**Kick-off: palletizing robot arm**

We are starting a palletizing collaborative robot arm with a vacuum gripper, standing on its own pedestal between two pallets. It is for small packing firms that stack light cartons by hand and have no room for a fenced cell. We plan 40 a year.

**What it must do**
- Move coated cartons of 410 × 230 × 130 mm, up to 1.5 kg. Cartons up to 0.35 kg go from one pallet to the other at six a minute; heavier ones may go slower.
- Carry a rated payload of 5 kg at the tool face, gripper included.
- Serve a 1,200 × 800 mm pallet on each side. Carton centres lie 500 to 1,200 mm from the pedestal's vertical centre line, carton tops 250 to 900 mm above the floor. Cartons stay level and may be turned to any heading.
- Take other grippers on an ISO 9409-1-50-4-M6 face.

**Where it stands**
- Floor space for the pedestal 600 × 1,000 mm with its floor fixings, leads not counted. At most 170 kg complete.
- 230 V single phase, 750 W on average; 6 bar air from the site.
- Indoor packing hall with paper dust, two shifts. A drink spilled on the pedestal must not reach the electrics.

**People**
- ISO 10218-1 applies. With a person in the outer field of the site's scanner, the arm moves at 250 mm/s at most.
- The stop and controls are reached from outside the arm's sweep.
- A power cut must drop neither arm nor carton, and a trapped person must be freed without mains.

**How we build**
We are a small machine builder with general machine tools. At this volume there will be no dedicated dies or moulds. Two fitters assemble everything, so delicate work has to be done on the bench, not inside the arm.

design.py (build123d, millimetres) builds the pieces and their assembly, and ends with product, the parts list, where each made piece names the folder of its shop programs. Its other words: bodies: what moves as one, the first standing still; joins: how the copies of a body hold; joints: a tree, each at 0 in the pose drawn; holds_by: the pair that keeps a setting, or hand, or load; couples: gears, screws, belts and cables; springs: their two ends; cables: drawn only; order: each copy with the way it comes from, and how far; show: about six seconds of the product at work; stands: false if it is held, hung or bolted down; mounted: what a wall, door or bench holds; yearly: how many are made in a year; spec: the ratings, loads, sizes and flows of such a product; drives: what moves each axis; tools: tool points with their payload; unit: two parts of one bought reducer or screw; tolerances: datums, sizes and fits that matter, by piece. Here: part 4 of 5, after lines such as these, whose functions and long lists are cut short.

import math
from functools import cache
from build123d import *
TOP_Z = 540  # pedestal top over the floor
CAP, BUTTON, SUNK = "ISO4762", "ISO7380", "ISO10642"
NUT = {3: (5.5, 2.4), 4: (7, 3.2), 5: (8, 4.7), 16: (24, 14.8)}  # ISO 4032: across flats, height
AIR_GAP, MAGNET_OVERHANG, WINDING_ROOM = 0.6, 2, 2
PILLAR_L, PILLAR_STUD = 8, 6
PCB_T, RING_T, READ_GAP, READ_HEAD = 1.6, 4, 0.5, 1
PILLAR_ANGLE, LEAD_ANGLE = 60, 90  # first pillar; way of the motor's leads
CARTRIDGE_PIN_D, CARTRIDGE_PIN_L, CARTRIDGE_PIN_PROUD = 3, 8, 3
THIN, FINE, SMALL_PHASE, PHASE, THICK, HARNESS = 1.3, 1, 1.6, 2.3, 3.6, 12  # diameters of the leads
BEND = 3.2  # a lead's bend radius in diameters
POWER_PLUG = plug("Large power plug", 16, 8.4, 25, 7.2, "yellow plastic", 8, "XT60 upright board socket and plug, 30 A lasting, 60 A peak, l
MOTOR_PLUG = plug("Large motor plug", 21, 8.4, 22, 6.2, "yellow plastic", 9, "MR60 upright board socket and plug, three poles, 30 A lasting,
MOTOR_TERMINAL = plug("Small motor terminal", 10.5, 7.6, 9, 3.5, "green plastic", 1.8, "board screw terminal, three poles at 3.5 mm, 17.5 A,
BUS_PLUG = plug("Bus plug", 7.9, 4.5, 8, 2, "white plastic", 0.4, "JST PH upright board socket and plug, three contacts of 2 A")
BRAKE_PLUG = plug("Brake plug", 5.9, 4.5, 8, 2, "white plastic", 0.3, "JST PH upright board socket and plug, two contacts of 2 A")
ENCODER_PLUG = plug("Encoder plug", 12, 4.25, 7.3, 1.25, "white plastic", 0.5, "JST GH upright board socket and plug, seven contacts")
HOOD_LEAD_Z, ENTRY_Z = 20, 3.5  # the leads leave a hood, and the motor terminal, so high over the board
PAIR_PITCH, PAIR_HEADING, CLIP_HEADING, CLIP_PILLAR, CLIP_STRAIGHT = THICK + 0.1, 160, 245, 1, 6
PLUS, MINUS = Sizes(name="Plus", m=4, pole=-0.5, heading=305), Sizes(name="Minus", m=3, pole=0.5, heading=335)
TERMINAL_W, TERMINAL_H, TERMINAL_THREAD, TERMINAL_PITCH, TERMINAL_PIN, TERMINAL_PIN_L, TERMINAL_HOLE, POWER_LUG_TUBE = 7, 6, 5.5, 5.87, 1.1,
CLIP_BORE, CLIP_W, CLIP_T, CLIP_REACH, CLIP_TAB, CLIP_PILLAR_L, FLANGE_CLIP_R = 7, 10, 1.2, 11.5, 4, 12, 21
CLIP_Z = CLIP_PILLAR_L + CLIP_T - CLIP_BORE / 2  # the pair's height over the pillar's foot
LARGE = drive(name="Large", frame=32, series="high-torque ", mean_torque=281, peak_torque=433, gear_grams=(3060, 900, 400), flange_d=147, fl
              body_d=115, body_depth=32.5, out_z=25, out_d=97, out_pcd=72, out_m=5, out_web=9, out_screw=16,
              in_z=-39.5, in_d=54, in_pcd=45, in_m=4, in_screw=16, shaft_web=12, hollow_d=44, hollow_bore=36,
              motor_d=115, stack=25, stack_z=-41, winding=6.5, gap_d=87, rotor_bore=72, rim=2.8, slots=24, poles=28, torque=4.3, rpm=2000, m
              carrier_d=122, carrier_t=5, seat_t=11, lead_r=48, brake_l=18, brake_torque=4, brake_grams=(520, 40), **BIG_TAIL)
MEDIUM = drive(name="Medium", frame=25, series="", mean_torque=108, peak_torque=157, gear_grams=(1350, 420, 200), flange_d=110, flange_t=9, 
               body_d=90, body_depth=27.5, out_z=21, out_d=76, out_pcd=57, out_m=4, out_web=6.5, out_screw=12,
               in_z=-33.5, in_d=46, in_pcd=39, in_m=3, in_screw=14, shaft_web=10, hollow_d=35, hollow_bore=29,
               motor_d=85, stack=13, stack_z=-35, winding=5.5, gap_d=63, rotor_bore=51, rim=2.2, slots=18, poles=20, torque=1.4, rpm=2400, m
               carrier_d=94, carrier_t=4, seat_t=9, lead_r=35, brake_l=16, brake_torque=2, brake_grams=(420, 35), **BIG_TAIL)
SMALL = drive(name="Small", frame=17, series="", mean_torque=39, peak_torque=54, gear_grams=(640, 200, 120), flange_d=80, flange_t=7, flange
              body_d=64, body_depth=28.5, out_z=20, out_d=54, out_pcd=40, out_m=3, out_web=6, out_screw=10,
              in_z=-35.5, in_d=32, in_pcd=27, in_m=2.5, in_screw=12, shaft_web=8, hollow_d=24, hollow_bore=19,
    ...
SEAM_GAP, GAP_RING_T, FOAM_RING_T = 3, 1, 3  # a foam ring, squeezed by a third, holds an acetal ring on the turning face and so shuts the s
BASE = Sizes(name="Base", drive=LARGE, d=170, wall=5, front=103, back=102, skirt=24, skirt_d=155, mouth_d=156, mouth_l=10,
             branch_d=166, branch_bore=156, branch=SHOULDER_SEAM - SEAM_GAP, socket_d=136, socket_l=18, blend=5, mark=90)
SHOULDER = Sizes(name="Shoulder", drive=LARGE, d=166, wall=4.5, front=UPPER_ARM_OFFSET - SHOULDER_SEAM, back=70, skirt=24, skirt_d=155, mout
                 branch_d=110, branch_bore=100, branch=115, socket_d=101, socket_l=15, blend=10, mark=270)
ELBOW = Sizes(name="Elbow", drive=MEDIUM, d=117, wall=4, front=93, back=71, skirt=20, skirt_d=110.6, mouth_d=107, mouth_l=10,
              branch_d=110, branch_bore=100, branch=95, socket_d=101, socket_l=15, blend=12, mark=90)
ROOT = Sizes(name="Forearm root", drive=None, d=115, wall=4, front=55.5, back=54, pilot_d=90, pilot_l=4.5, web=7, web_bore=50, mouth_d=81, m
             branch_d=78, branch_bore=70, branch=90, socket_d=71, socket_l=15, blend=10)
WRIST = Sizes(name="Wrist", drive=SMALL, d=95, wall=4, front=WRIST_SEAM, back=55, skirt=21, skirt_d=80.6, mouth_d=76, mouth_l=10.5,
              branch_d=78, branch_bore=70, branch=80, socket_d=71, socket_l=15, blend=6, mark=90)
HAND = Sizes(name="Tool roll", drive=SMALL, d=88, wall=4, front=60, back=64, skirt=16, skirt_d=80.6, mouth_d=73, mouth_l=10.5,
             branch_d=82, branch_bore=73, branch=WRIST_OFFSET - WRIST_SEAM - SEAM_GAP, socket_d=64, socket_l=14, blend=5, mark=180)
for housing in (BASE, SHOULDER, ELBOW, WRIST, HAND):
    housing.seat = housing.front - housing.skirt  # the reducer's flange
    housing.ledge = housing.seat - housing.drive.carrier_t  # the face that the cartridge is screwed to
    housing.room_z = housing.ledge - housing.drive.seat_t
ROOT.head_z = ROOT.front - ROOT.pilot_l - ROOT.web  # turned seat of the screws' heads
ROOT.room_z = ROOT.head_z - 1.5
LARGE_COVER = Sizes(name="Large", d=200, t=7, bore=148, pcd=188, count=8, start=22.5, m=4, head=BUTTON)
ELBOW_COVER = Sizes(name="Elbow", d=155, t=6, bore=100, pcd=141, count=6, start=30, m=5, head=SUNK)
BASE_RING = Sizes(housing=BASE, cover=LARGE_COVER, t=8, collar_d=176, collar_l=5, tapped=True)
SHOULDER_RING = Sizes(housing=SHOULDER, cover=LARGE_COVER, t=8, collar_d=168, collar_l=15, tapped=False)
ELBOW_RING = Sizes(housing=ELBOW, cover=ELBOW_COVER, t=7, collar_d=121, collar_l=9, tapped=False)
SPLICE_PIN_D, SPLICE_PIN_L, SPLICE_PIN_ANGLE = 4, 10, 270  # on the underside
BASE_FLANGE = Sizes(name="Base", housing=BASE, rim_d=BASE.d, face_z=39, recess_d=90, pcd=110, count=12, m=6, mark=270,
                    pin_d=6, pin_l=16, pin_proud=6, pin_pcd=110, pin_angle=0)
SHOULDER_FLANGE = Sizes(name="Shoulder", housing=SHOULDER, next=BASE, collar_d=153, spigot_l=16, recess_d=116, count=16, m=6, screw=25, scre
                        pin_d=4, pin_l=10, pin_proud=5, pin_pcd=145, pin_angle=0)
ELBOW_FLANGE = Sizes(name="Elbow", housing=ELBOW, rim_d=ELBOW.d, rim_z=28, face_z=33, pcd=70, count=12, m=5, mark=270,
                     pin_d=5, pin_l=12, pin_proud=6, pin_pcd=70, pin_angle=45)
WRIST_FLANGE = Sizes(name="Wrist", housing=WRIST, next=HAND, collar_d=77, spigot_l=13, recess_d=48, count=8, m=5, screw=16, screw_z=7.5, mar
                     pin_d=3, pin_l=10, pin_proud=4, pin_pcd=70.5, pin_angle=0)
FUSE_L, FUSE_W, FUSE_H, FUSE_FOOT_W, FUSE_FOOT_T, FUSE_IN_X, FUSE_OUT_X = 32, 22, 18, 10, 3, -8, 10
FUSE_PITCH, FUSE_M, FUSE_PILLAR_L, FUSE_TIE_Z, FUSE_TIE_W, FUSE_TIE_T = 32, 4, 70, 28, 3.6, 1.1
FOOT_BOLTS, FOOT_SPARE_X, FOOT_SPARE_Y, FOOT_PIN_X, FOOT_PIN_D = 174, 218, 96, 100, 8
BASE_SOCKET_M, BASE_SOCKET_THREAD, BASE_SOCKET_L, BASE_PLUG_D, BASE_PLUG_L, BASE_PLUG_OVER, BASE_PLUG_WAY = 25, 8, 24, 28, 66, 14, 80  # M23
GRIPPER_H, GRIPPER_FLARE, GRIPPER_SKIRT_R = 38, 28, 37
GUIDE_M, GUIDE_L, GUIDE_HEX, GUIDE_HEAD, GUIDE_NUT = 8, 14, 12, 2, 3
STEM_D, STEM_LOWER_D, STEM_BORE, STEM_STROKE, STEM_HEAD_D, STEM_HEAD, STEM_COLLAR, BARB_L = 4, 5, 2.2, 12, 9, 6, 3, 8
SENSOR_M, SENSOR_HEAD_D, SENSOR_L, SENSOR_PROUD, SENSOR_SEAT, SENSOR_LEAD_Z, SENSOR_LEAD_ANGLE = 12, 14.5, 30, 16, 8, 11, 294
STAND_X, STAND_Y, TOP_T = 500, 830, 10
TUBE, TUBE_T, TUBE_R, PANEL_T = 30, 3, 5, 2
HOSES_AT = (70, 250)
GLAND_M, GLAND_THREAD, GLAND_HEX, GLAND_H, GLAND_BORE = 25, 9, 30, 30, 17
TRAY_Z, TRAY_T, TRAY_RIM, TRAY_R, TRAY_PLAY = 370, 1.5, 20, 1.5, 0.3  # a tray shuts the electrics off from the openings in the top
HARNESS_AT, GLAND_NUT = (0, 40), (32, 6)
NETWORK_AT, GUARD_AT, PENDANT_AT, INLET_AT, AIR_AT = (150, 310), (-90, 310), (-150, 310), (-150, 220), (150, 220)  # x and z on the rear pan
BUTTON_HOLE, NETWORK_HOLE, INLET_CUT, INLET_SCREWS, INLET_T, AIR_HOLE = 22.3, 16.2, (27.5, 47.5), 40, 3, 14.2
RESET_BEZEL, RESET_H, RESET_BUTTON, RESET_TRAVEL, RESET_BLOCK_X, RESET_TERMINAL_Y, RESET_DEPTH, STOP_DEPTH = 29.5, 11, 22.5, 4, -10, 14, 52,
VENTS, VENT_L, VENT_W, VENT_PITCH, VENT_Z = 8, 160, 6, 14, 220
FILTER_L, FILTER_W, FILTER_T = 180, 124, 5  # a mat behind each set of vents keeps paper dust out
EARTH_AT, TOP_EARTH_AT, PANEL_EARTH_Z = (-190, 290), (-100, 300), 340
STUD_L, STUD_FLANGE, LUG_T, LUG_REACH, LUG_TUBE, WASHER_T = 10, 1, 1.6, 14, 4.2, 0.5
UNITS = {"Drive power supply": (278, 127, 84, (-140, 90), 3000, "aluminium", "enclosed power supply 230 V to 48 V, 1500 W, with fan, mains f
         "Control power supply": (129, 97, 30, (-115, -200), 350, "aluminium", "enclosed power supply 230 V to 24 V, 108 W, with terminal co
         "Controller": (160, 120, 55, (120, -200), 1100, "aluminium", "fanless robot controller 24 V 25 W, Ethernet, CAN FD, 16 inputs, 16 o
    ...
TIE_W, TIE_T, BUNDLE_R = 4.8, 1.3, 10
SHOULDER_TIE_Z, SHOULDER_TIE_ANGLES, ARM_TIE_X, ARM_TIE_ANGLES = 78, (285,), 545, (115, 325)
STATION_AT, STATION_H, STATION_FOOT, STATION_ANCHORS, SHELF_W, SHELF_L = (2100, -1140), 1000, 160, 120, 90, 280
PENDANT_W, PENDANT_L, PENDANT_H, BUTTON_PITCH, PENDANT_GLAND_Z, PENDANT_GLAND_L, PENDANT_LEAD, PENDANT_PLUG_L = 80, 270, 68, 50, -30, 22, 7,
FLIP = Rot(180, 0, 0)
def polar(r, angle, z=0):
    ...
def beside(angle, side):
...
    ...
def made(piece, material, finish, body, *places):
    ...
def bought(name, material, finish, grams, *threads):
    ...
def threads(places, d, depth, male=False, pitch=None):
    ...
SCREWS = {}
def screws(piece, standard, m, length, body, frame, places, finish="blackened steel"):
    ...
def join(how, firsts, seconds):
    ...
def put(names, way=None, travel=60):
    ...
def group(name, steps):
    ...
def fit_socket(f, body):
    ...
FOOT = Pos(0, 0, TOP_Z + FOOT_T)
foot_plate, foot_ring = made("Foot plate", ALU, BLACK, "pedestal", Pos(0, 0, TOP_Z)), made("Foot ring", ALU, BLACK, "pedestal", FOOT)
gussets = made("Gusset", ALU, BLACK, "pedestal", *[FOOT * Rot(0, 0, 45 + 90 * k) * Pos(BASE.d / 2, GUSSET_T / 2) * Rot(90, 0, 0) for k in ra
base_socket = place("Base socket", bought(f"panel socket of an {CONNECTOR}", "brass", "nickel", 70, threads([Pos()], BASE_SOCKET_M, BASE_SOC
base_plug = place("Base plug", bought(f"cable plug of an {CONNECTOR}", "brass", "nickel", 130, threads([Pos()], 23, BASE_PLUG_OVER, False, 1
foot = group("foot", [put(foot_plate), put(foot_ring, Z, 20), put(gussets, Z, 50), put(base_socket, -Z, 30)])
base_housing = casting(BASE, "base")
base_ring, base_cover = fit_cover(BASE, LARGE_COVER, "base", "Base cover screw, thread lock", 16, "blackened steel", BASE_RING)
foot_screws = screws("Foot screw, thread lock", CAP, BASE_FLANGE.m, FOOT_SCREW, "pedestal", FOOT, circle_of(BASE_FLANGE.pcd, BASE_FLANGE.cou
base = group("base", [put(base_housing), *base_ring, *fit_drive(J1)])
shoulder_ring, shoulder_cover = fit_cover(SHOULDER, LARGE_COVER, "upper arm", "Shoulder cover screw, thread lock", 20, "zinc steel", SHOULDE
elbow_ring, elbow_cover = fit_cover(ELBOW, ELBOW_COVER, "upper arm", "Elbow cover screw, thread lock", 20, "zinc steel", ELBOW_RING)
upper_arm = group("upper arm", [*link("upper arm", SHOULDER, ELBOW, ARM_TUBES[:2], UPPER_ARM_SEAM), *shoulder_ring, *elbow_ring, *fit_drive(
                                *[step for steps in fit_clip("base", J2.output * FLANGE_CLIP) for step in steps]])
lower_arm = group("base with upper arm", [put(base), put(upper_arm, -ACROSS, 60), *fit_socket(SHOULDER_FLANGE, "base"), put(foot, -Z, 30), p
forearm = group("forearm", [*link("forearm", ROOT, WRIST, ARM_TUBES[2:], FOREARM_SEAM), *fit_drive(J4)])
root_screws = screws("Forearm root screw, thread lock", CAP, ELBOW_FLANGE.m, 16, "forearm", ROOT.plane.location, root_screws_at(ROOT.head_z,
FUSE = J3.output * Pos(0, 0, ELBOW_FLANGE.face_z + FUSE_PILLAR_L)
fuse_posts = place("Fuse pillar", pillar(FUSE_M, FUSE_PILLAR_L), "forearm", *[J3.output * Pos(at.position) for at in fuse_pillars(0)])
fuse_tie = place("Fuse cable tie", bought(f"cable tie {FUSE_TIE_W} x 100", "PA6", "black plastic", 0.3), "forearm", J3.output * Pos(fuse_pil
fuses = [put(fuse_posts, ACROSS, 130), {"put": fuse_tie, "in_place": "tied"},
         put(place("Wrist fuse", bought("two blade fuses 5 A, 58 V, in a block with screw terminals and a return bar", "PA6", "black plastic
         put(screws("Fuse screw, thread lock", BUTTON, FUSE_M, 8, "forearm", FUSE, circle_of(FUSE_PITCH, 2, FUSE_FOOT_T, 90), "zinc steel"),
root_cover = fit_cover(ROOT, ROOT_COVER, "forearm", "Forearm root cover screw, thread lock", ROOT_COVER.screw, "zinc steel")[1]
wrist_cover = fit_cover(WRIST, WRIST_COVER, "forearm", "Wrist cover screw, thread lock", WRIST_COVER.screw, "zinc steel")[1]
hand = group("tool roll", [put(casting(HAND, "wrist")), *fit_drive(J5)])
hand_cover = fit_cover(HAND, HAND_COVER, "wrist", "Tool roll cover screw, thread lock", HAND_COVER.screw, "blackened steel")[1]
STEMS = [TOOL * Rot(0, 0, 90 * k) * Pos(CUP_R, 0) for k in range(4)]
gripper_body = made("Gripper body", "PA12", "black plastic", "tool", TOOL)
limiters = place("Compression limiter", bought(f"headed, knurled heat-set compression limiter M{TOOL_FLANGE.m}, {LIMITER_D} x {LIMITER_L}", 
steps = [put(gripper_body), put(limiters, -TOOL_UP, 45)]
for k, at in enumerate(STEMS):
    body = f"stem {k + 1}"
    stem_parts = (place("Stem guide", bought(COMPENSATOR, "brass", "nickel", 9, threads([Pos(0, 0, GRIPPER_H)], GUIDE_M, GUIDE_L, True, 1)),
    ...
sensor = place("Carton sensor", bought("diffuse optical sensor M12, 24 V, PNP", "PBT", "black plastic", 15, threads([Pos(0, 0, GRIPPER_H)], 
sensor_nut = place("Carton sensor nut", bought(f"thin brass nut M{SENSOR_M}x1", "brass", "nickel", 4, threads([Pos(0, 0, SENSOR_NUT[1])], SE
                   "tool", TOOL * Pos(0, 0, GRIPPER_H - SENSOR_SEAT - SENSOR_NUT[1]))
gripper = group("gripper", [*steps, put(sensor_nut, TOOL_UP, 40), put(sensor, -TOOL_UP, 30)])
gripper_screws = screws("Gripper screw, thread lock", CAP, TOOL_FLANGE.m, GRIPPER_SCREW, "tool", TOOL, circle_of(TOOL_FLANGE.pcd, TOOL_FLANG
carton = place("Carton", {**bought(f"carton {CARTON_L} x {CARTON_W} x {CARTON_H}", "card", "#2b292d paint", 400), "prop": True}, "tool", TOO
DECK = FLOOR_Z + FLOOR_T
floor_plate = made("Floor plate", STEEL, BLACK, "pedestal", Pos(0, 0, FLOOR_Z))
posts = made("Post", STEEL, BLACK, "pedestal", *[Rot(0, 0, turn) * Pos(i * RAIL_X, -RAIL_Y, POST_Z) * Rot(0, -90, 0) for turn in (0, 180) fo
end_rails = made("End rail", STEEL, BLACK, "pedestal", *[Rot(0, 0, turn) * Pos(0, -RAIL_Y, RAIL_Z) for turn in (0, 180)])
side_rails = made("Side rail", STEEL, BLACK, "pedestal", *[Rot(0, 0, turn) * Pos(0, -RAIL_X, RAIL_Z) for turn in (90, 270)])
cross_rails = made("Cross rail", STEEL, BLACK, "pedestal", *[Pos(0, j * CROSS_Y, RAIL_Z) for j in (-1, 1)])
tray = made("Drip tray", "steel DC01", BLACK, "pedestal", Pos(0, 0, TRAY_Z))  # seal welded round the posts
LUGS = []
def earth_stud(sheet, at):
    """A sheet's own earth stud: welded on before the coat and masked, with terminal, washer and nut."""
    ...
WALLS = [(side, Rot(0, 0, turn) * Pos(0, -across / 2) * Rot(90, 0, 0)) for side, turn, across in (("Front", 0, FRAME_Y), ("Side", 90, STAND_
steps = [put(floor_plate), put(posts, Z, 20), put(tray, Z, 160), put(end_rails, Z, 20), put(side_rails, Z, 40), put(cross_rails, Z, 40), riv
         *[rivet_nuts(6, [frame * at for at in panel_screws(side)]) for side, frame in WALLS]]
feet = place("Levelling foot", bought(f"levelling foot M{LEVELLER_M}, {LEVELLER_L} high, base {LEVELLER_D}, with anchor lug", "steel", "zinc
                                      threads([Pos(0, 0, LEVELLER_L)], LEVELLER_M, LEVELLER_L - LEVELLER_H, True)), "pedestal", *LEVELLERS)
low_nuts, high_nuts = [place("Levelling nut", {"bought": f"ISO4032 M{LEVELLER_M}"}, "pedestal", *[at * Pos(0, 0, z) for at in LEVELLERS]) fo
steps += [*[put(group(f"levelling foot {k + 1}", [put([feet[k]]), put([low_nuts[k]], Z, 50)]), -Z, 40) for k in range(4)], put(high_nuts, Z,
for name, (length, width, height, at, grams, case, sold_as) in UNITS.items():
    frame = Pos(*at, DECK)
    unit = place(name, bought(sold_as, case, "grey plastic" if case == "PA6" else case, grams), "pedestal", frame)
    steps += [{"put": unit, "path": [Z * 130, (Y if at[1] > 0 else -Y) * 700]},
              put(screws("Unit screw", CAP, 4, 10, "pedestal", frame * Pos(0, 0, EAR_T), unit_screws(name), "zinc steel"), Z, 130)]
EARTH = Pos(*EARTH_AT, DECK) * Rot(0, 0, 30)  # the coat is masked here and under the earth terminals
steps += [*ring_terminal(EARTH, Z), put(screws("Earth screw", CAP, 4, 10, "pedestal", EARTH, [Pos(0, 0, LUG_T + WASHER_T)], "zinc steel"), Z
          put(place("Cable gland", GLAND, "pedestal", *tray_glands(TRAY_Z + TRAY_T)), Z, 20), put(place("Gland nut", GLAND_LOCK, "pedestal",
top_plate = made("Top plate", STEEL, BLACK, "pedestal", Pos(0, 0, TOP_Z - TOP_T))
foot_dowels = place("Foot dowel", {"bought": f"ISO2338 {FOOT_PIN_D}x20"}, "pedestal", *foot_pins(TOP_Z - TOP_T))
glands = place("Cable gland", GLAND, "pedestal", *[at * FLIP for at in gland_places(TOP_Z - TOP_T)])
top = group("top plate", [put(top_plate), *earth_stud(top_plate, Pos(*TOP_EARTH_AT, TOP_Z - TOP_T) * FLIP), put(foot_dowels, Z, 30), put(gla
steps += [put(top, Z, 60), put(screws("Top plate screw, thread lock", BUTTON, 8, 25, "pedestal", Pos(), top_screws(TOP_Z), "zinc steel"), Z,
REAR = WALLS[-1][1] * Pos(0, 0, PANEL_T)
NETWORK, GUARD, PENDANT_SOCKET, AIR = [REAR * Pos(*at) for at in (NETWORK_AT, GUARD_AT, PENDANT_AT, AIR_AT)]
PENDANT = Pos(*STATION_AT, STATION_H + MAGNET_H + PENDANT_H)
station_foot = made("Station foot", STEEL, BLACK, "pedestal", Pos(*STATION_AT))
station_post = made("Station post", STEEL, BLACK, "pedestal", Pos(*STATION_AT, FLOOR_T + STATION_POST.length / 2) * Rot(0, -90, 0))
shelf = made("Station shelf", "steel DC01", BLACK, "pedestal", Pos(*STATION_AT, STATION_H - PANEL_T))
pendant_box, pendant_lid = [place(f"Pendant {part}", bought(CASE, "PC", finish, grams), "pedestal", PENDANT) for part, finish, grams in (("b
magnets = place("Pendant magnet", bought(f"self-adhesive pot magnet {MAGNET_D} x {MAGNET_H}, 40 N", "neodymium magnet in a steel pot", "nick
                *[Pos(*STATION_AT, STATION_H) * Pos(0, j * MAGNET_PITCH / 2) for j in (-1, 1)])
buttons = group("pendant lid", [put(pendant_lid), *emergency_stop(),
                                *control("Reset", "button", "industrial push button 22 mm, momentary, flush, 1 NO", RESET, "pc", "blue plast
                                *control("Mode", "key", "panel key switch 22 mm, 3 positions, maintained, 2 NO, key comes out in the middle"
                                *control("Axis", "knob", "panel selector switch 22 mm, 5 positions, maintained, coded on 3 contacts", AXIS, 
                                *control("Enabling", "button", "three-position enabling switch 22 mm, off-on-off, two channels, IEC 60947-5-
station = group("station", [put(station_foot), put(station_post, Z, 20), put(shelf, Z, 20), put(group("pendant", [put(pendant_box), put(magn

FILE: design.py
def bulkhead(name, sold_as, at, m, pitch, length, nut, *coupling):
    return [put(place(name, bought(sold_as, "brass", "nickel", 21, threads([Pos()], m, length, True, pitch), *coupling), "pedestal", at), Y, 30),
            put(place(f"{name} nut", bought(sold_as, "brass", "nickel", 3, threads([Pos(0, 0, nut)], m, nut, False, pitch)), "pedestal", at * Pos(0, 0, -PANEL_T - nut)), -Y, 30)]


def filter_mat(panel, frame):
    """The step that sticks a mat behind a panel's vents."""
    mat = place("Filter mat", bought(f"coarse dust filter mat {FILTER_L} x {FILTER_W} x {FILTER_T} with a self-adhesive edge", "foam", "black rubber", 6), "pedestal", frame * Pos(0, VENT_Z))
    join("glue", mat, panel)
    return [put(mat, -Plane(frame).z_dir, 20)]


def rear_fittings():
    return [*bulkhead("Network socket", "circular connector M12 D, 4 pins, panel, front mount", NETWORK, 16, 1.5, 15, 3),
            *bulkhead("Guard socket", "circular connector M12 A, 12 pins, panel, front mount", GUARD, 16, 1.5, 15, 3),
            *bulkhead("Pendant socket", "circular connector M12 A, 17 pins, panel, front mount", PENDANT_SOCKET, 16, 1.5, 15, 3, threads([Pos(0, 0, 4)], 12, 9, False, 1)),
            *bulkhead("Air inlet", "bulkhead push-in fitting M14 for 8 mm air hose", AIR, 14, 1, 20, 4),
            put(place("Mains inlet", bought("IEC C14 appliance inlet with switch and 10 A fuse, 230 V", "PA6", "black plastic", 28), "pedestal", REAR * Pos(*INLET_AT)), Y, 40),
            put(screws("Inlet screw", SUNK, 3, 8, "pedestal", REAR, inlet_screws(INLET_T), "zinc steel"), Y, 20),
            put(place("Inlet nut", {"bought": "ISO4032 M3", "finish": "zinc steel"}, "pedestal", *[REAR * at for at in inlet_screws(-PANEL_T - NUT[3][1])]), -Y, 30)]


panel_steps = []
for k, (side, frame) in enumerate(WALLS):
    outward, panel = Plane(frame).z_dir, made(f"{side} panel", "steel DC01", WHITE, "pedestal", frame)
    fitted = [put(panel), *earth_stud(panel, frame * Pos(0, PANEL_EARTH_Z) * FLIP * Rot(0, 0, 90)), *(filter_mat(panel, frame) if side != "Front" else []), *(rear_fittings() if side == "Rear" else [])]
    panel_steps += [put(group(f"panel {k + 1}", fitted), outward, 80), put(screws("Panel screw", BUTTON, 6, 16, "pedestal", frame * Pos(0, 0, PANEL_T), panel_screws(side), "zinc steel"), outward, 30)]
pendant_plug = place("Pendant plug", bought("moulded M12 A plug, 17 pins, on a 5 m lead", "brass in TPU", "black plastic", 16, threads([Pos(0, 0, 4)], 12, 8, True, 1)), "pedestal", PENDANT_SOCKET)

SHOULDER_TIE = SHOULDER.plane.location * Pos(0, 0, SHOULDER_TIE_Z - TIE_W / 2)
ARM_TIE = Plane(SHOULDER.plane.origin + ALONG_UPPER_ARM * (ARM_TIE_X - TIE_W / 2), ACROSS, ALONG_UPPER_ARM).location
ties = [place("Shoulder cable tie", bought("cable tie 4.8 x 650", "PA6", "black plastic", 4), "upper arm", SHOULDER_TIE),
        place("Upper arm cable tie", bought("cable tie 4.8 x 500", "PA6", "black plastic", 3), "upper arm", ARM_TIE)]
join("tie", ties[0], ["Shoulder housing-1"])
join("tie", ties[1], ["Top upper-arm tube-1"])

foot_bolts = screws("Foot bolt, thread lock", CAP, 10, 22, "pedestal", FOOT, corners_of(FOOT_BOLTS, FOOT_BOLTS), "zinc steel")
# The bolt under the shoulder is tightened last, with the base's brake released and the arm swung aside
steps += [put(lower_arm, Z, 40), *[{"put": [bolt], "path": [Z * 30, at.position * 0.8]} for bolt, at in zip(foot_bolts, corners_of(FOOT_BOLTS, FOOT_BOLTS))],
          {"put": base_plug, "path": [-Z * 70, X * 400]}, put(forearm, ACROSS, 40), put(root_screws, ACROSS, 130),
          put(hand, -ACROSS, 40), *fit_socket(WRIST_FLANGE, "wrist"), *J1.wiring, *J2.wiring, *J3.wiring, *fuses,
          *base_cover, *shoulder_cover, *elbow_cover, *root_cover, *wrist_cover, *hand_cover,
          put(gripper, -TOOL_UP, 30), put(gripper_screws, -TOOL_UP, 80), *panel_steps, put(station, Z, 40), put(pendant_plug, Y, 30),
          *[{"put": tie, "in_place": "tied"} for tie in ties], put(carton, -TOOL_UP, 30)]
ORDER += steps

# ======== Cables and hoses
# 230 V, 10 A: mains inlet with switch and fuse -> both power supplies, on fully insulated receptacles and under terminal covers.
# Earth: mains inlet -> its own screw on the floor plate; earth terminals -> both power supplies, the top plate and each panel.
# 0 V: the minus of the 48 V and that of the 24 V meet on the harness's terminal at the safety relay, and are earthed there alone (PELV); both contactors lie in the plus.
# 48 V drive rail, 31 A: drive power supply -> blocking diode -> 32 A breaker -> precharge unit -> the safety relay's two contactors -> braking clamp, and base plug
#   -> the red and black pair, 4 mm2, through the cable tubes -> the bridges of base, shoulder and elbow -> two 5 A fuses in the forearm root -> each wrist bridge, by two
#   wires of 0.34 mm2 a pole. The contactors close on 4.8 A through the precharge resistor; 0.15 s later the boards' 1330 uF are full, and the resistor is bridged.
#   The controller plans every move to draw 30 A at most in all, and 5 A at a wrist drive: peak torque is for low speed.
# 48 V control rail, 1.2 A: drive power supply, ahead of the diode, so that no motor can feed it back -> 2 A fuse -> 1 ohm -> two delayed contacts of the safety relay in series
#   -> base plug -> the orange wire -> the five boards in a chain. It alone feeds their logic, gate drivers and brakes. The resistor damps the wire's ringing as the contacts close.
# Safety controller (ISO 10218-1): the pendant and the guard socket end on it, and its two outputs hold the safety relay in. It checks the encoder readers' signed frames,
#   which the boards only pass on, against its limits of speed, position and torque (the reducer's wind-up between the two encoders).
#   Key in the middle, automatic: full speed while the scanner's outer field is clear; 250 mm/s and 140 N with a person in it; a watched standstill, with both rails on,
#   while its inner field or the gate is open. The guard socket also takes a stop and a reset outside the fields; only that reset frees an opened gate.
#   Key to the left, teach: the guard is passed over, and the arm moves or is led by hand at 250 mm/s at most, while the enabling switch is held in its middle position.
# Stop (category 1, IEC 60204-1): a stop button, a broken limit, nothing on the guard socket, the drive supply's DC-OK contact or the battery's mains-fail contact drops
#   the safety relay. The controller ramps the arm down in 0.6 s; after 0.8 s the relay cuts both rails whatever the software does, so the bridges are dead and the
#   brakes close. The vacuum stays on. The rails come back only on a reset, also after a loss of mains, and the arm then waits for a start.
# Brake release, also without mains: with the key to the right, no stop pressed, the contactors proved open and the enabling switch held, two monitored outputs of the
#   safety controller in series feed the battery's 24 V through a diode to the control rail. That opens no brake by itself: only the board of the axis on the selector is
#   told to. It shorts its windings, and shuts the brake again if the axis sinks by 1 degree, so that a hand lifts or swings one axis and none falls.
# 24 V, 4.5 A: control power supply -> backup battery -> controller and safety controller, and from there -> safety relay -> the precharge unit's coil;
#   the controller's outputs -> the ejector's valves; its inputs <- the vacuum sensor and the carton sensor (the black lead along the hoses).
# CAN: controller -> safety controller -> base plug -> the five driver boards in a chain (the white and blue pair). Ethernet: network socket -> controller, for programs and start.
# Each driver board feeds its own motor (32 A crest at the shoulder, 21 A of it lasting, 28 A at the base, 16 A at the elbow, 9 A in the wrist), its brake
#   (24 V by pulsing the control rail, 0.5 A, and half of that to stay open) and its encoder reader (3.3 V, SPI). The last board's onward plug is blank.
# Every lead is made up and tested beforehand, and has one end that passes its tube or window: the pair's lugs, the ferrules at the fuse block and on a wrist motor,
#   the bus plugs and the large motor plugs. The pair is held at each end of a length that twists.
# Air, 6 bar: air inlet -> ejector; its vacuum -> four hoses -> stems -> cups.
CABLES = []
RED, DARK, PALE, BLUE, GREY, GREEN = "red plastic", "black rubber", "white plastic", "#2f86dc plastic", "grey plastic", "green plastic"


def cable(d, finish, *legs):
    CABLES.append({"d": d, "finish": finish, "through": [list(point) for leg in legs for point in leg]})


def leg(body, plane, *points):
    """Points of a cable, each with its direction, in a plane's coordinates."""
    return [(body, plane.from_local_coords(Vector(at)), (plane.from_local_coords(Vector(way)) - plane.origin).normalized()) for at, way in points]


def backward(points):
    return [(body, at, -way) for body, at, way in reversed(points)]


def smooth(*legs):
    """Gives points that have no direction that of the curve through their neighbours."""
    points = [point for one in legs for point in one]
    for k, (body, at, way) in enumerate(points):
        if way is None:
            points[k] = (body, at, ((at - points[k - 1][1]).normalized() + (points[k + 1][1] - at).normalized()).normalized())
    return points


def through(body, plane, *points):
    return [(body, plane.from_local_coords(Vector(at)), None) for at in points]


def coil(body, plane, centre, radius, start, heights):
    """Points a quarter turn apart, clockwise, one for each height."""
    return leg(body, plane, *[(Vector(centre) + polar(radius, start - 90 * k, z), polar(1, start - 90 * k - 90)) for k, z in enumerate(heights)])


def arch(start, end, d):
    """Up from a place over a driver board, across, and down at another."""
    run, bend = end - start, BEND * d
    way = run.normalized()
    top = [start + run / 2 - Z * run.length / 2] if run.length < 2 * bend + 1 else [start + (way - Z) * bend, end - (way + Z) * bend]
    return [(start, -Z), *[(at, way) for at in top], (end, Z)]


def on_plug(s, socket, pole):
    """Where a wire leaves an upright plug; poles count from its middle."""
    p, a = s.plugs[socket], s.angles[socket]
    return polar(plug_radius(s, socket), a, board_top(s) - p.height) + beside(a, pole * p.pitch)


def over_rim(s, start, a, pole, d=THIN):
    """From a place over a driver board in an arch round its rim."""
    aside, r = beside(a, pole * (d + 0.1)), max(s.rim_plug, start.dot(polar(1, a))) + 2 * BEND * d
    return [*arch(start, polar(r, a, start.Z) + aside, d), (polar(max(r, s.board_d / 2 + 2.2), a, s.board_z - PCB_T / 2) + aside, Z)]


def drive_leads(j):
    """Motor, brake and encoder leads: from their plugs round the board's rim."""
    s, a, r = j.drive, LEAD_ANGLE, j.drive.board_d / 2 + 2.2
    wire = SMALL_PHASE if s is SMALL else PHASE
    for pole, finish in zip((-1, 0, 1), (RED, DARK, "yellow plastic")):
        if s is SMALL:
            start = on_plug(s, "motor", pole) + polar(MOTOR_TERMINAL.depth / 2, a, MOTOR_TERMINAL.height - ENTRY_Z)
            bend = max(BEND * wire, r - start.dot(polar(1, a)))
            round_rim = [(start, polar(1, a)), (start + polar(bend, a, bend), Z)]
        else:
            round_rim = over_rim(s, on_plug(s, "motor", pole), a, pole, wire)
        way = polar(s.lead_r, a) + beside(a, pole * (wire + 0.1))
        cable(wire, finish, leg(j.holds, j.plane, *round_rim, (way + Z * (s.rear_z - 1), Z), (way + Z * (s.floor_z + WINDING_ROOM), Z)))
    for socket, finish, z in (("brake", DARK, s.brake_z + 4), ("encoder", PALE, s.reader_z - PCB_T / 2)):
        a = s.angles[socket]
        round_rim = over_rim(s, on_plug(s, socket, 0), a, 0)
        out = round_rim[-1][0].dot(polar(1, a))
        cable(THIN, finish, leg(j.holds, j.plane, *round_rim, (polar(out, a, z - out + s.brake_d / 2), Z), (polar(s.brake_d / 2, a, z), polar(-1, a))))


def in_tube(j, at):
    """From in front of the output flange into the cable tube."""
    return leg(j.turns, j.plane, *[((at.X, at.Y, j.drive.out_z + z), -Z) for z in (16, 0)])


def bus_via_tube(j, pole):
    """From in front of the output flange through the cable tube to the plug beside it."""
    s = j.drive
    end, a = on_plug(s, "tube bus", pole), s.angles["tube bus"]
    at = polar(s.tube_d / 2 - 3.5, a, end.Z) + beside(a, pole * (THIN + 0.1))
    return in_tube(j, at) + leg(j.holds, j.plane, *arch(at, end, THIN))


def tube_to_lug(j, p):
    """A pole of the pair, from the cable tube through the board's clip into its lug."""
    s, top = j.drive, board_top(j.drive)
    (start, _), *clipped, (mouth, heading), _ = pair_way(s, p)
    return leg(j.holds, j.plane, (start + Z * (top - CLIP_Z + BEND * THICK), -Z), *[(at + Z * (top - CLIP_Z), polar(1, a)) for at, a in clipped],
               (mouth + Z * (top - TERMINAL_H - POWER_LUG_TUBE / 2 - 0.1), polar(1, heading)))


def via_flange_clip(p):
    """From the base's board down the shoulder's flange, through the clip on it and into the cable tube."""
    bend, y, z = BEND * THICK, -p.pole * PAIR_PITCH, FLANGE_CLIP.position.Z + CLIP_Z
    hood, inner = HOOD_LEAD_Z - board_top(J1.drive) - BASE.seat, FLANGE_CLIP_R - CLIP_W / 2
    return leg(J2.turns, Plane(J2.output), ((hood, y, z + bend), -Z), *[((x, y, z), -X) for x in (hood - bend, inner + CLIP_W, inner)],
               *[((inner - bend, y, level), -Z) for level in (z - bend, J2.drive.out_z - 10)])


def to_fuses(p):
    """From the elbow's cable tube along a pillar, past the fuse block and in a loop onto its terminals."""
    bend, side, face = BEND * THICK, p.pole * PAIR_PITCH, ELBOW_FLANGE.face_z
    tied, top = FUSE_PITCH / 2 - (NUT[FUSE_M][0] + THICK) / 2, face + FUSE_PILLAR_L + FUSE_H
    return leg(J3.turns, Plane(J3.output), *[((side, 2, z), Z) for z in (J3.drive.out_z - 10, face + 2)], *[((side, tied, face + FUSE_TIE_Z + z), Z) for z in (0, FUSE_TIE_W)],
               ((FUSE_IN_X - 2 * bend, 3 * side, top), Z), ((FUSE_IN_X - bend, 3 * side, top + bend), X), ((FUSE_IN_X, 3 * side, top), -Z))


def from_fuses(y):
    """A wrist's wire, from the fuse block in an arch and on toward the forearm's tube."""
    start, bend = Vector(FUSE_OUT_X, y, FUSE_H), BEND * THIN
    return leg(J3.turns, Plane(FUSE), (start, Z), (start + (X + Z) * 1.5 * bend, X), (start + X * 3 * bend, -Z), ((45, y, -12), X))


def to_branch(j, a, side, z):
    """Through the wall's opening at that height, and out to the end of the housing's branch."""
    h = j.housing
    opening = leg(j.holds, h.plane, (polar(h.d / 2 - h.wall + 3, a, z) + beside(a, side), X + Z * 0.5))
    return [] if h is BASE else opening + ([] if h is HAND else leg(j.holds, h.plane, ((h.branch, math.copysign(12, a) + side, -12), X)))


def via_branch(j, plug, pole):
    """From a plug near the board's rim into the housing's branch."""
    s, a = j.drive, j.drive.angles[plug]
    if s.plugs[plug] is not POWER_PLUG:
        return leg(j.holds, j.plane, *over_rim(s, on_plug(s, plug, pole), a, pole)) + to_branch(j, a, pole * (THIN + 0.1), {SHOULDER: -32, ELBOW: -12}.get(j.housing, -24))
    start, bend = polar(s.rim_plug + POWER_PLUG.depth / 2, a, board_top(s) - HOOD_LEAD_Z) + beside(a, pole * POWER_PLUG.pitch), BEND * THICK
    turn = [(start + polar(bend, a, bend), Z)] * (j.housing is SHOULDER)
    return leg(j.holds, j.plane, (start, polar(1, a)), *turn) + to_branch(j, a, pole * (THICK + 0.4), -32 if j.housing is SHOULDER else -41)


def past_wrist(pole):
    """The tool roll's supply passes over the wrist's board: from in front of the flange through the tube into the branch."""
    s, a = J4.drive, 4
    at = polar(-0.8, a, board_top(s) - BUS_PLUG.height) + beside(a, pole * (THIN + 0.1))
    return in_tube(J4, at) + leg(J4.holds, J4.plane, *over_rim(s, at, a, pole)) + to_branch(J4, a, pole * (THIN + 0.1), -12)


for j in AXES:
    drive_leads(j)


def terminal(name, dx, dy):
    """A lead's way up from the top of a unit."""
    height, (x, y) = UNITS[name][2:4]
    return leg("pedestal", Plane.XY, ((x + dx, y + dy, DECK + height), Z))


def jumper(d, finish, first, last, height):
    """An arch from one terminal to another."""
    a, b = first[0][1], last[0][1]
    over = Vector(b.X - a.X, b.Y - a.Y, 0)
    cable(d, finish, first, leg("pedestal", Plane.XY, ((a.X + over.X / 2, a.Y + over.Y / 2, height), over)), backward(last))


def from_lug(at):
    return leg("pedestal", Plane(at), ((LUG_REACH, 0, LUG_TUBE / 2), X), ((LUG_REACH + 20, 0, 10), X + Z * 0.7))


def from_panel(at, depth, dx=0):
    return leg("pedestal", Plane(REAR), ((at[0] + dx, at[1], -depth), -Z))


def through_gland(x, y):
    return leg("pedestal", Plane.XY, *[((x, y, z), Z) for z in (TRAY_Z - GLAND_THREAD - 2, TRAY_Z + GLAND_H + 4)])


# The arm's harness, from the socket under the foot
for p, finish in ((PLUS, RED), (MINUS, DARK)):
    cable(THICK, finish, in_tube(J1, pair_way(J1.drive, p)[0][0]), tube_to_lug(J1, p))
    cable(THICK, finish, via_branch(J1, "power", p.pole), via_flange_clip(p), tube_to_lug(J2, p))
    cable(THICK, finish, via_branch(J2, "power", p.pole), backward(via_branch(J3, "power", p.pole)))
    cable(THICK, finish, backward(tube_to_lug(J3, p)), to_fuses(p))
for pole, finish in ((1, "orange plastic"), (0, PALE), (-1, BLUE)):
    cable(THIN, finish, bus_via_tube(J1, pole))
    cable(THIN, finish, via_branch(J1, "bus", pole), bus_via_tube(J2, pole))
    cable(THIN, finish, via_branch(J2, "bus", pole), backward(via_branch(J3, "bus", pole)))
    cable(THIN, finish, backward(bus_via_tube(J3, pole)), leg("forearm", ROOT.plane, ((35, 2 * pole, 8), X)), backward(via_branch(J4, "bus", pole)))
    cable(FINE, finish, backward(bus_via_tube(J4, pole)), backward(via_branch(J5, "bus", pole)))
for pole in (-1.5, -0.5, 0.5, 1.5):
    finish = RED if pole < 0 else DARK
    fused = [from_fuses(2 * pole + i * FUSE_W / 4) for i in (-1, 1)]
    cable(THIN, finish, fused[0], backward(via_branch(J4, "power", pole)))
    cable(THIN, finish, fused[1], backward(past_wrist(pole)), backward(via_branch(J5, "power", pole)))
cable(HARNESS, "orange plastic", terminal("Safety relay", 0, -40), through_gland(HARNESS_AT[0] + 2, HARNESS_AT[1]), leg("pedestal", Plane(PLACES["Base plug"][0]), ((0, 0, BASE_PLUG_L - BASE_PLUG_OVER), -Z)))

for dx, finish in ((-5, "brown plastic"), (5, "blue plastic")):
    cable(2.6, finish, from_panel(INLET_AT, 24, dx), leg("pedestal", Plane.XY, ((20, 300 + 2 * dx, 275), (-1, -0.6, 0))), backward(terminal("Drive power supply", 30 + 2 * dx, 120)))
    jumper(2.6, finish, terminal("Drive power supply", -30 + 2 * dx, -120), terminal("Control power supply", -20 + 2 * dx, 50), 240)
cable(2.6, GREEN, from_panel((INLET_AT[0], INLET_AT[1] - 15), 24), leg("pedestal", Plane.XY, ((0, 370, 180), -X), ((-135, 335, 165), (-1, -0.8, -0.8))), backward(from_lug(EARTH)))

cable(2.6, GREEN, smooth(from_lug(LUGS[0]), through("pedestal", Plane.XY, (-20, 250, 470), (-6, 100, 460)), backward(through_gland(HARNESS_AT[0] - 6, HARNESS_AT[1])),
                         through("pedestal", Plane.XY, (-60, 150, 310)), backward(terminal("Earth terminals", -8, -24))))
for k, lug in enumerate(LUGS[1:], 1):  # with slack to set a panel aside
    end = terminal("Earth terminals", -8, 12 * k - 24)
    sag = (lug.position + end[0][1]) / 2
    cable(2.6, GREEN, smooth(from_lug(lug), through("pedestal", Plane.XY, (0.8 * sag.X, 0.9 * sag.Y, 250 + 8 * k)), backward(end)))
jumper(2.6, GREEN, terminal("Earth terminals", 10, -20), terminal("Drive power supply", 0, 120), 235)
jumper(2.6, GREEN, terminal("Earth terminals", 10, 0), terminal("Control power supply", 10, 50), 330)
jumper(THICK, GREEN, terminal("Earth terminals", 10, 20), terminal("Safety relay", -12, 20), 235)
jumper(1.8, DARK, terminal("Backup battery", -25, 35), terminal("Safety relay", -12, -48), 245)
for dx, finish in ((-4, RED), (4, DARK)):
    jumper(THICK, finish, terminal("Drive power supply", 20, dx - 90), terminal("Blocking diode", 0, dx - 25), 240)
    jumper(THICK, finish, terminal("Blocking diode", dx, 30), terminal("Bus breaker", dx - 8, -30), 230)
    jumper(THICK, finish, terminal("Bus breaker", 0, dx + 30), terminal("Precharge unit", -5, dx - 10), 225)
    jumper(THICK, finish, terminal("Precharge unit", dx, 35), terminal("Safety relay", -25 + dx, 0), 260)
    jumper(THICK, finish, terminal("Safety relay", 25 + dx, -40), terminal("Braking clamp", dx + 25, 40), 270)
    jumper(1.8, finish, terminal("Control power supply", 30, dx - 40), terminal("Backup battery", dx - 20, -35), 250)
    jumper(1.8, finish, terminal("Backup battery", dx + 20, -35), terminal("Controller", -40, dx - 40), 250)
    jumper(1.8, finish, terminal("Backup battery", dx + 22, 35), terminal("Safety controller", dx - 20, -45), 285)
jumper(1.8, "orange plastic", terminal("Drive power supply", 40, 90), terminal("Safety relay", -35, -25), 255)
jumper(3, GREY, terminal("Drive power supply", 40, 40), terminal("Safety controller", -25, -20), 320)  # DC-OK
jumper(3, GREY, terminal("Backup battery", 30, 10), terminal("Safety controller", -5, -45), 300)  # mains fail
jumper(3, GREY, terminal("Safety relay", 38, -20), terminal("Precharge unit", 18, 20), 240)
jumper(2.2, PALE, terminal("Controller", -40, 60), terminal("Safety controller", 8, -45), 290)
jumper(5, GREY, terminal("Controller", 0, 60), terminal("Safety controller", 22, -45), 310)
jumper(2.2, PALE, terminal("Safety controller", -25, 0), terminal("Safety relay", 36, 0), 240)
jumper(6, GREY, terminal("Safety controller", -22, 25), terminal("Safety relay", 25, 30), 250)
jumper(5, GREY, terminal("Controller", 25, 60), terminal("Vacuum ejector", 15, -40), 240)
cable(6, "yellow plastic", from_panel(PENDANT_AT, 15), backward(terminal("Safety controller", 22, 25)))
cable(6, "yellow plastic", from_panel(GUARD_AT, 15), backward(terminal("Safety controller", 0, 25)))
cable(5, GREY, from_panel(NETWORK_AT, 15), leg("pedestal", Plane.XY, ((-30, 150, 335), (1, -1.2, 0))), backward(terminal("Controller", 45, 30)))
LYING = PENDANT_LEAD / 2  # the pendant's lead lies on the floor, round the right pallet
cable(PENDANT_LEAD, DARK, smooth(leg("pedestal", Plane(PENDANT_SOCKET), ((0, 0, 4 + PENDANT_PLUG_L), Z)),
                                 leg("pedestal", Plane.XY, ((165, 540, 200), (0.2, 0.2, -1)), ((320, 650, LYING), (1, 0.4, 0)), ((1200, 740, LYING), X), ((1750, 200, LYING), -Y),
                                     ((STATION_AT[0] + 20, STATION_AT[1] + 380, LYING), (-0.2, -1, 0)), ((STATION_AT[0], STATION_AT[1] + 240, 160), Z), ((STATION_AT[0], STATION_AT[1] + 240, STATION_H - 40), Z)),
                                 leg("pedestal", Plane(PENDANT), *[((0, y, PENDANT_GLAND_Z), -Y) for y in (PENDANT_L / 2 + PENDANT_GLAND_L + 5, BUTTON_Y["Emergency stop"] + 20)])))
for k, name in enumerate(list(BUTTON_Y)[1:]):  # the lead's other cores go on to the buttons and selectors, two drawn to each
    for j in (-1, 1):
        start, end = Vector(6 * k - 9 + 1.5 * j, BUTTON_Y["Emergency stop"] - 10, -STOP_DEPTH), Vector(RESET_BLOCK_X * (-1) ** k, BUTTON_Y[name] + j * RESET_TERMINAL_Y, -RESET_DEPTH)
        cable(THIN, GREY, leg("pedestal", Plane(PENDANT), (start, -Z), *arch(Vector(start.X, start.Y, end.Z), end, THIN)))
cable(8, BLUE, from_panel(AIR_AT, 20), leg("pedestal", Plane.XY, ((-40, 355, 270), (1, -0.2, 0.2)), ((100, 240, 270), (0.5, -1, -0.3))), backward(terminal("Vacuum ejector", 0, 45)))

# Four hoses and the sensor's lead: out of the pedestal, in a slack coil to the shoulder, up the arm, over the elbow and round the wrist.
# The second turn of that coil lets base and shoulder go to their ends; a loop behind the wrist does so for elbow, wrist pitch and tool roll.
# The last hose and the sensor's lead, which don't go round the wrist, take one more turn inside that loop
IN_BUNDLE = [(-3.4, -3.4), (3.4, -3.4), (3.4, 3.4), (-3.4, 3.4), (0, 0)]
BASE_COIL_AT, BASE_COIL_R, WRIST_LOOP_AT, WRIST_LOOP_R = (82, 178), 54, (-68, -152), 80
INNER_TURN_R, INNER_TURN_LEADS = 62, (3, 4)
OVER_ELBOW = [-52, -30, 24, 38, 30]
ROUND_WRIST = [(2, [(-9, -96, -44), (-45, -60, -38), (-76, -14, -34), (-88, 28, 4), (-77, 68, 44), (-29, 88, 69), (27, 80, 72), (96, 75, 52), (150, 72, 14), (142, 54, -38), (79, 6, -64), (0, -58, -58), (-54, -60, -11), (-60, -20, 40)]),
               (3, [(-15, -104, -36), (-53, -70, -27), (-86, -24, -16), (-97, 23, -6), (-76, 58, 18), (-29, 72, 43), (32, 69, 60), (86, 50, 56), (98, -2, 55), (62, -55, 40), (12, -68, 42)]),
               (0, [(-3, -88, -50), (-45, -55, -42), (-76, -20, -18), (-92, 18, -12), (-92, 46, 12), (-88, 29, 54), (-72, -9, 106), (-43, -60, 137), (-7, -92, 125), (26, -102, 80), (40, -72, 46), (44, -32, 44)]),
               (1, [(21, -88, -46), (54, -18, -58), (84, 36, -34), (72, 60, 4), (34, 58, 44)]),
               (None, [(6, -108, -6), (4, -84, 24), (0, -70, 68)])]
for k, ((u, v), over, (stem, turns)) in enumerate(zip(IN_BUNDLE, OVER_ELBOW, ROUND_WRIST)):
    x, y = HOSES_AT[0] + u, HOSES_AT[1] + v
    source = terminal("Vacuum ejector", 2 * u, 2 * v) if stem is not None else terminal("Controller", 45, 60)
    slack = (through_gland(x, y) + leg("pedestal", Plane.XY, ((x, y, TOP_Z - TOP_T - GLAND_H - 10), Z), ((x, y, TOP_Z + 4), Z), ((x + 30, y - 10, TOP_Z + 38 - u), (1, -0.5, 0)))
             + coil("pedestal", Plane.XY, BASE_COIL_AT, BASE_COIL_R + v, 0, [TOP_Z + z - u for z in (12, 10, 10, 22)]))
    if stem is None:
        bight = [(166, 190, TOP_Z + 80), (140, 150, TOP_Z + 133), (80, 120, TOP_Z + 184)]
    else:
        bight = [(140 + 2 * v, 172, TOP_Z + 30 - u), (90, 124 - v, TOP_Z + 32 - u), (20, 135 + u, TOP_Z + 80 + v)]
    slack += through("pedestal", Plane.XY, *bight, (-15, 128 + u, TOP_Z + 185 + v))
    held = polar(SHOULDER.d / 2 + BUNDLE_R, SHOULDER_TIE_ANGLES[0]) + Vector(u, v)
    climb = leg("upper arm", SHOULDER.plane, (held + Z * (SHOULDER_TIE_Z + 12), -Z), (held + Z * (SHOULDER_TIE_Z - 6), -Z), ((130, v - 66, u - 22), X))
    tie = Plane(ARM_TIE)
    up, down = [polar(SHOULDER.branch_d / 2 + BUNDLE_R, angle) + Vector(u, v) for angle in ARM_TIE_ANGLES]
    loop = 90 if stem is not None else 82
    elbow = through("upper arm", ELBOW.plane, (10, loop - 8, over * 0.6 - 10), (-loop, 0, over), (0, 8 - loop, over * 0.5 + 22), (78 + u, v - 56, u + 50))
    sag = [(21, -286, -88), (-9, -163, -68)] if stem is None else [(20 + u, -286, -101 + 1.5 * v), (u - 16, -161, -85 + 1.5 * v)]
    span = through("upper arm", SHOULDER.plane, (510 + u, 108 + v, 27)) + through("wrist", HAND.plane, *sag)
    if k in INNER_TURN_LEADS:
        span += backward(coil("wrist", HAND.plane, WRIST_LOOP_AT, INNER_TURN_R + 2 * u, 0, [z + v for z in (6, 16, 12, -24)]))
    span += backward(coil("wrist", HAND.plane, WRIST_LOOP_AT, WRIST_LOOP_R + u, 0, [z + v for z in (-8, 16, 24, -18)]))
    if stem is not None:
        end = leg(f"stem {stem + 1}", Plane(STEMS[stem]), ((0, 0, -2), Z), ((0, 0, GRIPPER_H - GUIDE_L - STEM_COLLAR - BARB_L), Z))
    else:
        end = leg("tool", Plane(TOOL), (polar(38, SENSOR_LEAD_ANGLE, SENSOR_LEAD_Z), polar(-1, SENSOR_LEAD_ANGLE)), (polar(10, SENSOR_LEAD_ANGLE, SENSOR_LEAD_Z), polar(-1, SENSOR_LEAD_ANGLE)), ((0, 0, GRIPPER_H + SENSOR_PROUD - SENSOR_L), Z))
    cable(6 if stem is not None else 3, BLUE if stem is not None else DARK,
          smooth(source, slack, climb, leg("upper arm", tie, (up - Z * 8, Z), (up + Z * 12, Z)), elbow, leg("upper arm", tie, (down + Z * 12, -Z), (down - Z * 4, -Z)), span, through("wrist", HAND.plane, *turns), end))


def copies(piece, shape):
    return [at * shape for at in PLACES[piece]]


def screw_copies(piece):
    return copies(piece, make_screw(*SCREWS[piece]))


if __name__ == "__main__":
    assembly = Compound(children=[
        *copies("Foot plate", make_foot_plate()),  # Foot plate
        *copies("Foot ring", make_foot_ring()),  # Foot ring
        *copies("Gusset", make_gusset()),  # Gusset
        *copies("Base socket", make_base_socket()),  # Base socket
        *copies("Base plug", make_base_plug()),  # Base plug
        *copies("Base housing", make_housing(BASE)),  # Base housing
        *copies("Large cover", make_cover(LARGE_COVER)),  # Large cover
        *copies("Large cover O-ring", make_o_ring(LARGE_COVER)),  # Large cover O-ring
        *screw_copies("Base cover screw, thread lock"),  # Base cover screw, thread lock
        *copies("Base cover ring", make_cover_ring(BASE_RING)),  # Base cover ring
        *screw_copies("Foot screw, thread lock"),  # Foot screw, thread lock
        *copies("Large reducer housing", make_reducer_housing(LARGE)),  # Large reducer housing
        *copies("Large reducer output", make_reducer_output(LARGE)),  # Large reducer output
        *copies("Large wave generator", make_wave_generator(LARGE)),  # Large wave generator
        *copies("Large rotor shaft", make_rotor_shaft(LARGE)),  # Large rotor shaft
        *screw_copies("Large rotor screw, thread lock"),  # Large rotor screw, thread lock
        *copies("Large motor rotor", make_rotor(LARGE)),  # Large motor rotor
        *copies("Large motor stator", make_stator(LARGE)),  # Large motor stator
        *copies("Large motor windings", make_windings(LARGE)),  # Large motor windings
        *copies("Bearing 6806 inner ring", make_bearing_ring(LARGE, inner=True)),  # Bearing 6806 inner ring
        *copies("Bearing 6806 outer ring", make_bearing_ring(LARGE, inner=False)),  # Bearing 6806 outer ring
        *copies("Bearing 6705 inner ring", make_tube_bearing_ring(LARGE, inner=True)),  # Bearing 6705 inner ring
        *copies("Bearing 6705 outer ring", make_tube_bearing_ring(LARGE, inner=False)),  # Bearing 6705 outer ring
        *copies("Large motor carrier", make_carrier(LARGE)),  # Large motor carrier
        *copies("Cartridge dowel", make_dowel(CARTRIDGE_PIN_D, CARTRIDGE_PIN_L)),  # Cartridge dowel
        *copies("Large brake", make_brake(LARGE)),  # Large brake
        *copies("Large brake disc", make_brake_disc(LARGE)),  # Large brake disc
        *screw_copies("Large brake screw, thread lock"),  # Large brake screw, thread lock
        *copies("Pillar", make_pillar(3, PILLAR_L)),  # Pillar
        *copies("Large motor shim", make_shim(LARGE.motor_shim_d, LARGE.ring_seat)),  # Large motor shim
        *copies("Large output shim", make_shim(LARGE.output_shim_d, LARGE.tube_d)),  # Large output shim
        *copies("Large motor encoder ring", make_motor_ring(LARGE)),  # Large motor encoder ring
        *copies("Large output encoder ring", make_output_ring(LARGE)),  # Large output encoder ring
        *copies("Large encoder nut, thread lock", make_tube_nut(LARGE)),  # Large encoder nut, thread lock
        *copies("Large encoder reader", make_reader(LARGE)),  # Large encoder reader
        *copies("Large tube grommet", make_tube_grommet(LARGE)),  # Large tube grommet
        *copies("Large driver board", make_driver_board(LARGE)),  # Large driver board
        *copies("Large power plug", make_plug(POWER_PLUG)),  # Large power plug
        *copies("Large motor plug", make_plug(MOTOR_PLUG)),  # Large motor plug
        *copies("Plus terminal", make_power_terminal(PLUS)),  # Plus terminal
        *copies("Minus terminal", make_power_terminal(MINUS)),  # Minus terminal
        *copies("Plus lug", make_ring_terminal(PLUS.m, POWER_LUG_TUBE)),  # Plus lug
        *copies("Minus lug", make_ring_terminal(MINUS.m, POWER_LUG_TUBE)),  # Minus lug
        *screw_copies("Plus terminal screw, thread lock"),  # Plus terminal screw, thread lock
        *screw_copies("Minus terminal screw, thread lock"),  # Minus terminal screw, thread lock
        *copies("Clip pillar", make_pillar(3, CLIP_PILLAR_L)),  # Clip pillar
        *copies("P-clip", make_p_clip()),  # P-clip
        *copies("Heat post", make_heat_post()),  # Heat post
        *copies("Heat bar", make_heat_bar()),  # Heat bar
        *copies("Heat pad", make_heat_pad()),  # Heat pad
        *screw_copies("Heat bar screw, thread lock"),  # Heat bar screw, thread lock
        *copies("Bus plug", make_plug(BUS_PLUG)),  # Bus plug
        *copies("Brake plug", make_plug(BRAKE_PLUG)),  # Brake plug
        *copies("Encoder plug", make_plug(ENCODER_PLUG)),  # Encoder plug
        *screw_copies("Board screw, thread lock"),  # Board screw, thread lock
        *screw_copies("Large reducer screw, thread lock"),  # Large reducer screw, thread lock
        *copies("Base output flange", make_flange(BASE_FLANGE)),  # Base output flange
        *copies("Large cable tube", make_cable_tube(LARGE)),  # Large cable tube
        *screw_copies("Large output screw, thread lock"),  # Large output screw, thread lock
        *copies("Base gap ring", make_gap_ring(BASE_FLANGE)),  # Base gap ring
        *copies("Base foam ring", make_gap_ring(BASE_FLANGE, FOAM_RING_T)),  # Base foam ring
        *copies("Base dowel", make_dowel(BASE_FLANGE.pin_d, BASE_FLANGE.pin_l)),  # Base dowel
        *screw_copies("Shoulder cover screw, thread lock"),  # Shoulder cover screw, thread lock
        *copies("Shoulder cover ring", make_cover_ring(SHOULDER_RING)),  # Shoulder cover ring
        *copies("Shoulder cover nut", make_nut(LARGE_COVER.m)),  # Shoulder cover nut
        *copies("Elbow cover", make_cover(ELBOW_COVER)),  # Elbow cover
        *copies("Elbow cover O-ring", make_o_ring(ELBOW_COVER)),  # Elbow cover O-ring
        *screw_copies("Elbow cover screw, thread lock"),  # Elbow cover screw, thread lock
        *copies("Elbow cover ring", make_cover_ring(ELBOW_RING)),  # Elbow cover ring
        *copies("Elbow cover nut", make_nut(ELBOW_COVER.m)),  # Elbow cover nut
        *copies("Shoulder housing", make_housing(SHOULDER)),  # Shoulder housing
        *copies("Elbow housing", make_housing(ELBOW)),  # Elbow housing
        *copies("Lower upper-arm tube", make_arm_tube(ARM_TUBES[0])),  # Lower upper-arm tube
        *copies("Top upper-arm tube", make_arm_tube(ARM_TUBES[1])),  # Top upper-arm tube
        *copies("Upper arm backing sleeve", make_backing_sleeve(SHOULDER)),  # Upper arm backing sleeve
        *copies("Shoulder output flange", make_flange(SHOULDER_FLANGE)),  # Shoulder output flange
        *copies("Shoulder gap ring", make_gap_ring(SHOULDER_FLANGE)),  # Shoulder gap ring
        *copies("Shoulder foam ring", make_gap_ring(SHOULDER_FLANGE, FOAM_RING_T)),  # Shoulder foam ring
        *copies("Shoulder dowel", make_dowel(SHOULDER_FLANGE.pin_d, SHOULDER_FLANGE.pin_l)),  # Shoulder dowel
        *copies("Medium reducer housing", make_reducer_housing(MEDIUM)),  # Medium reducer housing
        *copies("Medium reducer output", make_reducer_output(MEDIUM)),  # Medium reducer output
        *copies("Medium wave generator", make_wave_generator(MEDIUM)),  # Medium wave generator
        *copies("Medium rotor shaft", make_rotor_shaft(MEDIUM)),  # Medium rotor shaft
        *screw_copies("Medium rotor screw, thread lock"),  # Medium rotor screw, thread lock
        *copies("Medium motor rotor", make_rotor(MEDIUM)),  # Medium motor rotor
        *copies("Medium motor stator", make_stator(MEDIUM)),  # Medium motor stator
        *copies("Medium motor windings", make_windings(MEDIUM)),  # Medium motor windings
        *copies("Medium motor carrier", make_carrier(MEDIUM)),  # Medium motor carrier
        *copies("Medium brake", make_brake(MEDIUM)),  # Medium brake
        *copies("Medium brake disc", make_brake_disc(MEDIUM)),  # Medium brake disc
        *copies("Medium motor encoder ring", make_motor_ring(MEDIUM)),  # Medium motor encoder ring
        *copies("Medium output encoder ring", make_output_ring(MEDIUM)),  # Medium output encoder ring
        *copies("Medium encoder reader", make_reader(MEDIUM)),  # Medium encoder reader
        *screw_copies("Medium reducer screw, thread lock"),  # Medium reducer screw, thread lock
        *copies("Elbow output flange", make_flange(ELBOW_FLANGE)),  # Elbow output flange
        *copies("Medium cable tube", make_cable_tube(MEDIUM)),  # Medium cable tube
        *screw_copies("Medium output screw, thread lock"),  # Medium output screw, thread lock
        *copies("Elbow gap ring", make_gap_ring(ELBOW_FLANGE)),  # Elbow gap ring
        *copies("Elbow foam ring", make_gap_ring(ELBOW_FLANGE, FOAM_RING_T)),  # Elbow foam ring
        *copies("Elbow dowel", make_dowel(ELBOW_FLANGE.pin_d, ELBOW_FLANGE.pin_l)),  # Elbow dowel
        *copies("Forearm root housing", make_housing(ROOT)),  # Forearm root housing
        *copies("Wrist housing", make_housing(WRIST)),  # Wrist housing
        *copies("Inner forearm tube", make_arm_tube(ARM_TUBES[2])),  # Inner forearm tube
        *copies("Outer forearm tube", make_arm_tube(ARM_TUBES[3])),  # Outer forearm tube
        *copies("Forearm backing sleeve", make_backing_sleeve(ROOT)),  # Forearm backing sleeve
        *copies("Splice ring", make_splice_ring()),  # Splice ring

        *copies("Splice dowel", make_dowel(SPLICE_PIN_D, SPLICE_PIN_L)),  # Splice dowel
        *screw_copies("Splice screw, thread lock"),  # Splice screw, thread lock
        *copies("Small reducer housing", make_reducer_housing(SMALL)),  # Small reducer housing
        *copies("Small reducer output", make_reducer_output(SMALL)),  # Small reducer output
        *copies("Small wave generator", make_wave_generator(SMALL)),  # Small wave generator
        *copies("Small rotor shaft", make_rotor_shaft(SMALL)),  # Small rotor shaft
        *screw_copies("Small rotor screw, thread lock"),  # Small rotor screw, thread lock
        *copies("Small motor rotor", make_rotor(SMALL)),  # Small motor rotor
        *copies("Small motor stator", make_stator(SMALL)),  # Small motor stator
        *copies("Small motor windings", make_windings(SMALL)),  # Small motor windings
        *copies("Bearing 6804 inner ring", make_bearing_ring(SMALL, inner=True)),  # Bearing 6804 inner ring
        *copies("Bearing 6804 outer ring", make_bearing_ring(SMALL, inner=False)),  # Bearing 6804 outer ring
        *copies("Bearing 6702 inner ring", make_tube_bearing_ring(SMALL, inner=True)),  # Bearing 6702 inner ring
        *copies("Bearing 6702 outer ring", make_tube_bearing_ring(SMALL, inner=False)),  # Bearing 6702 outer ring
        *copies("Small motor carrier", make_carrier(SMALL)),  # Small motor carrier
        *copies("Small brake", make_brake(SMALL)),  # Small brake
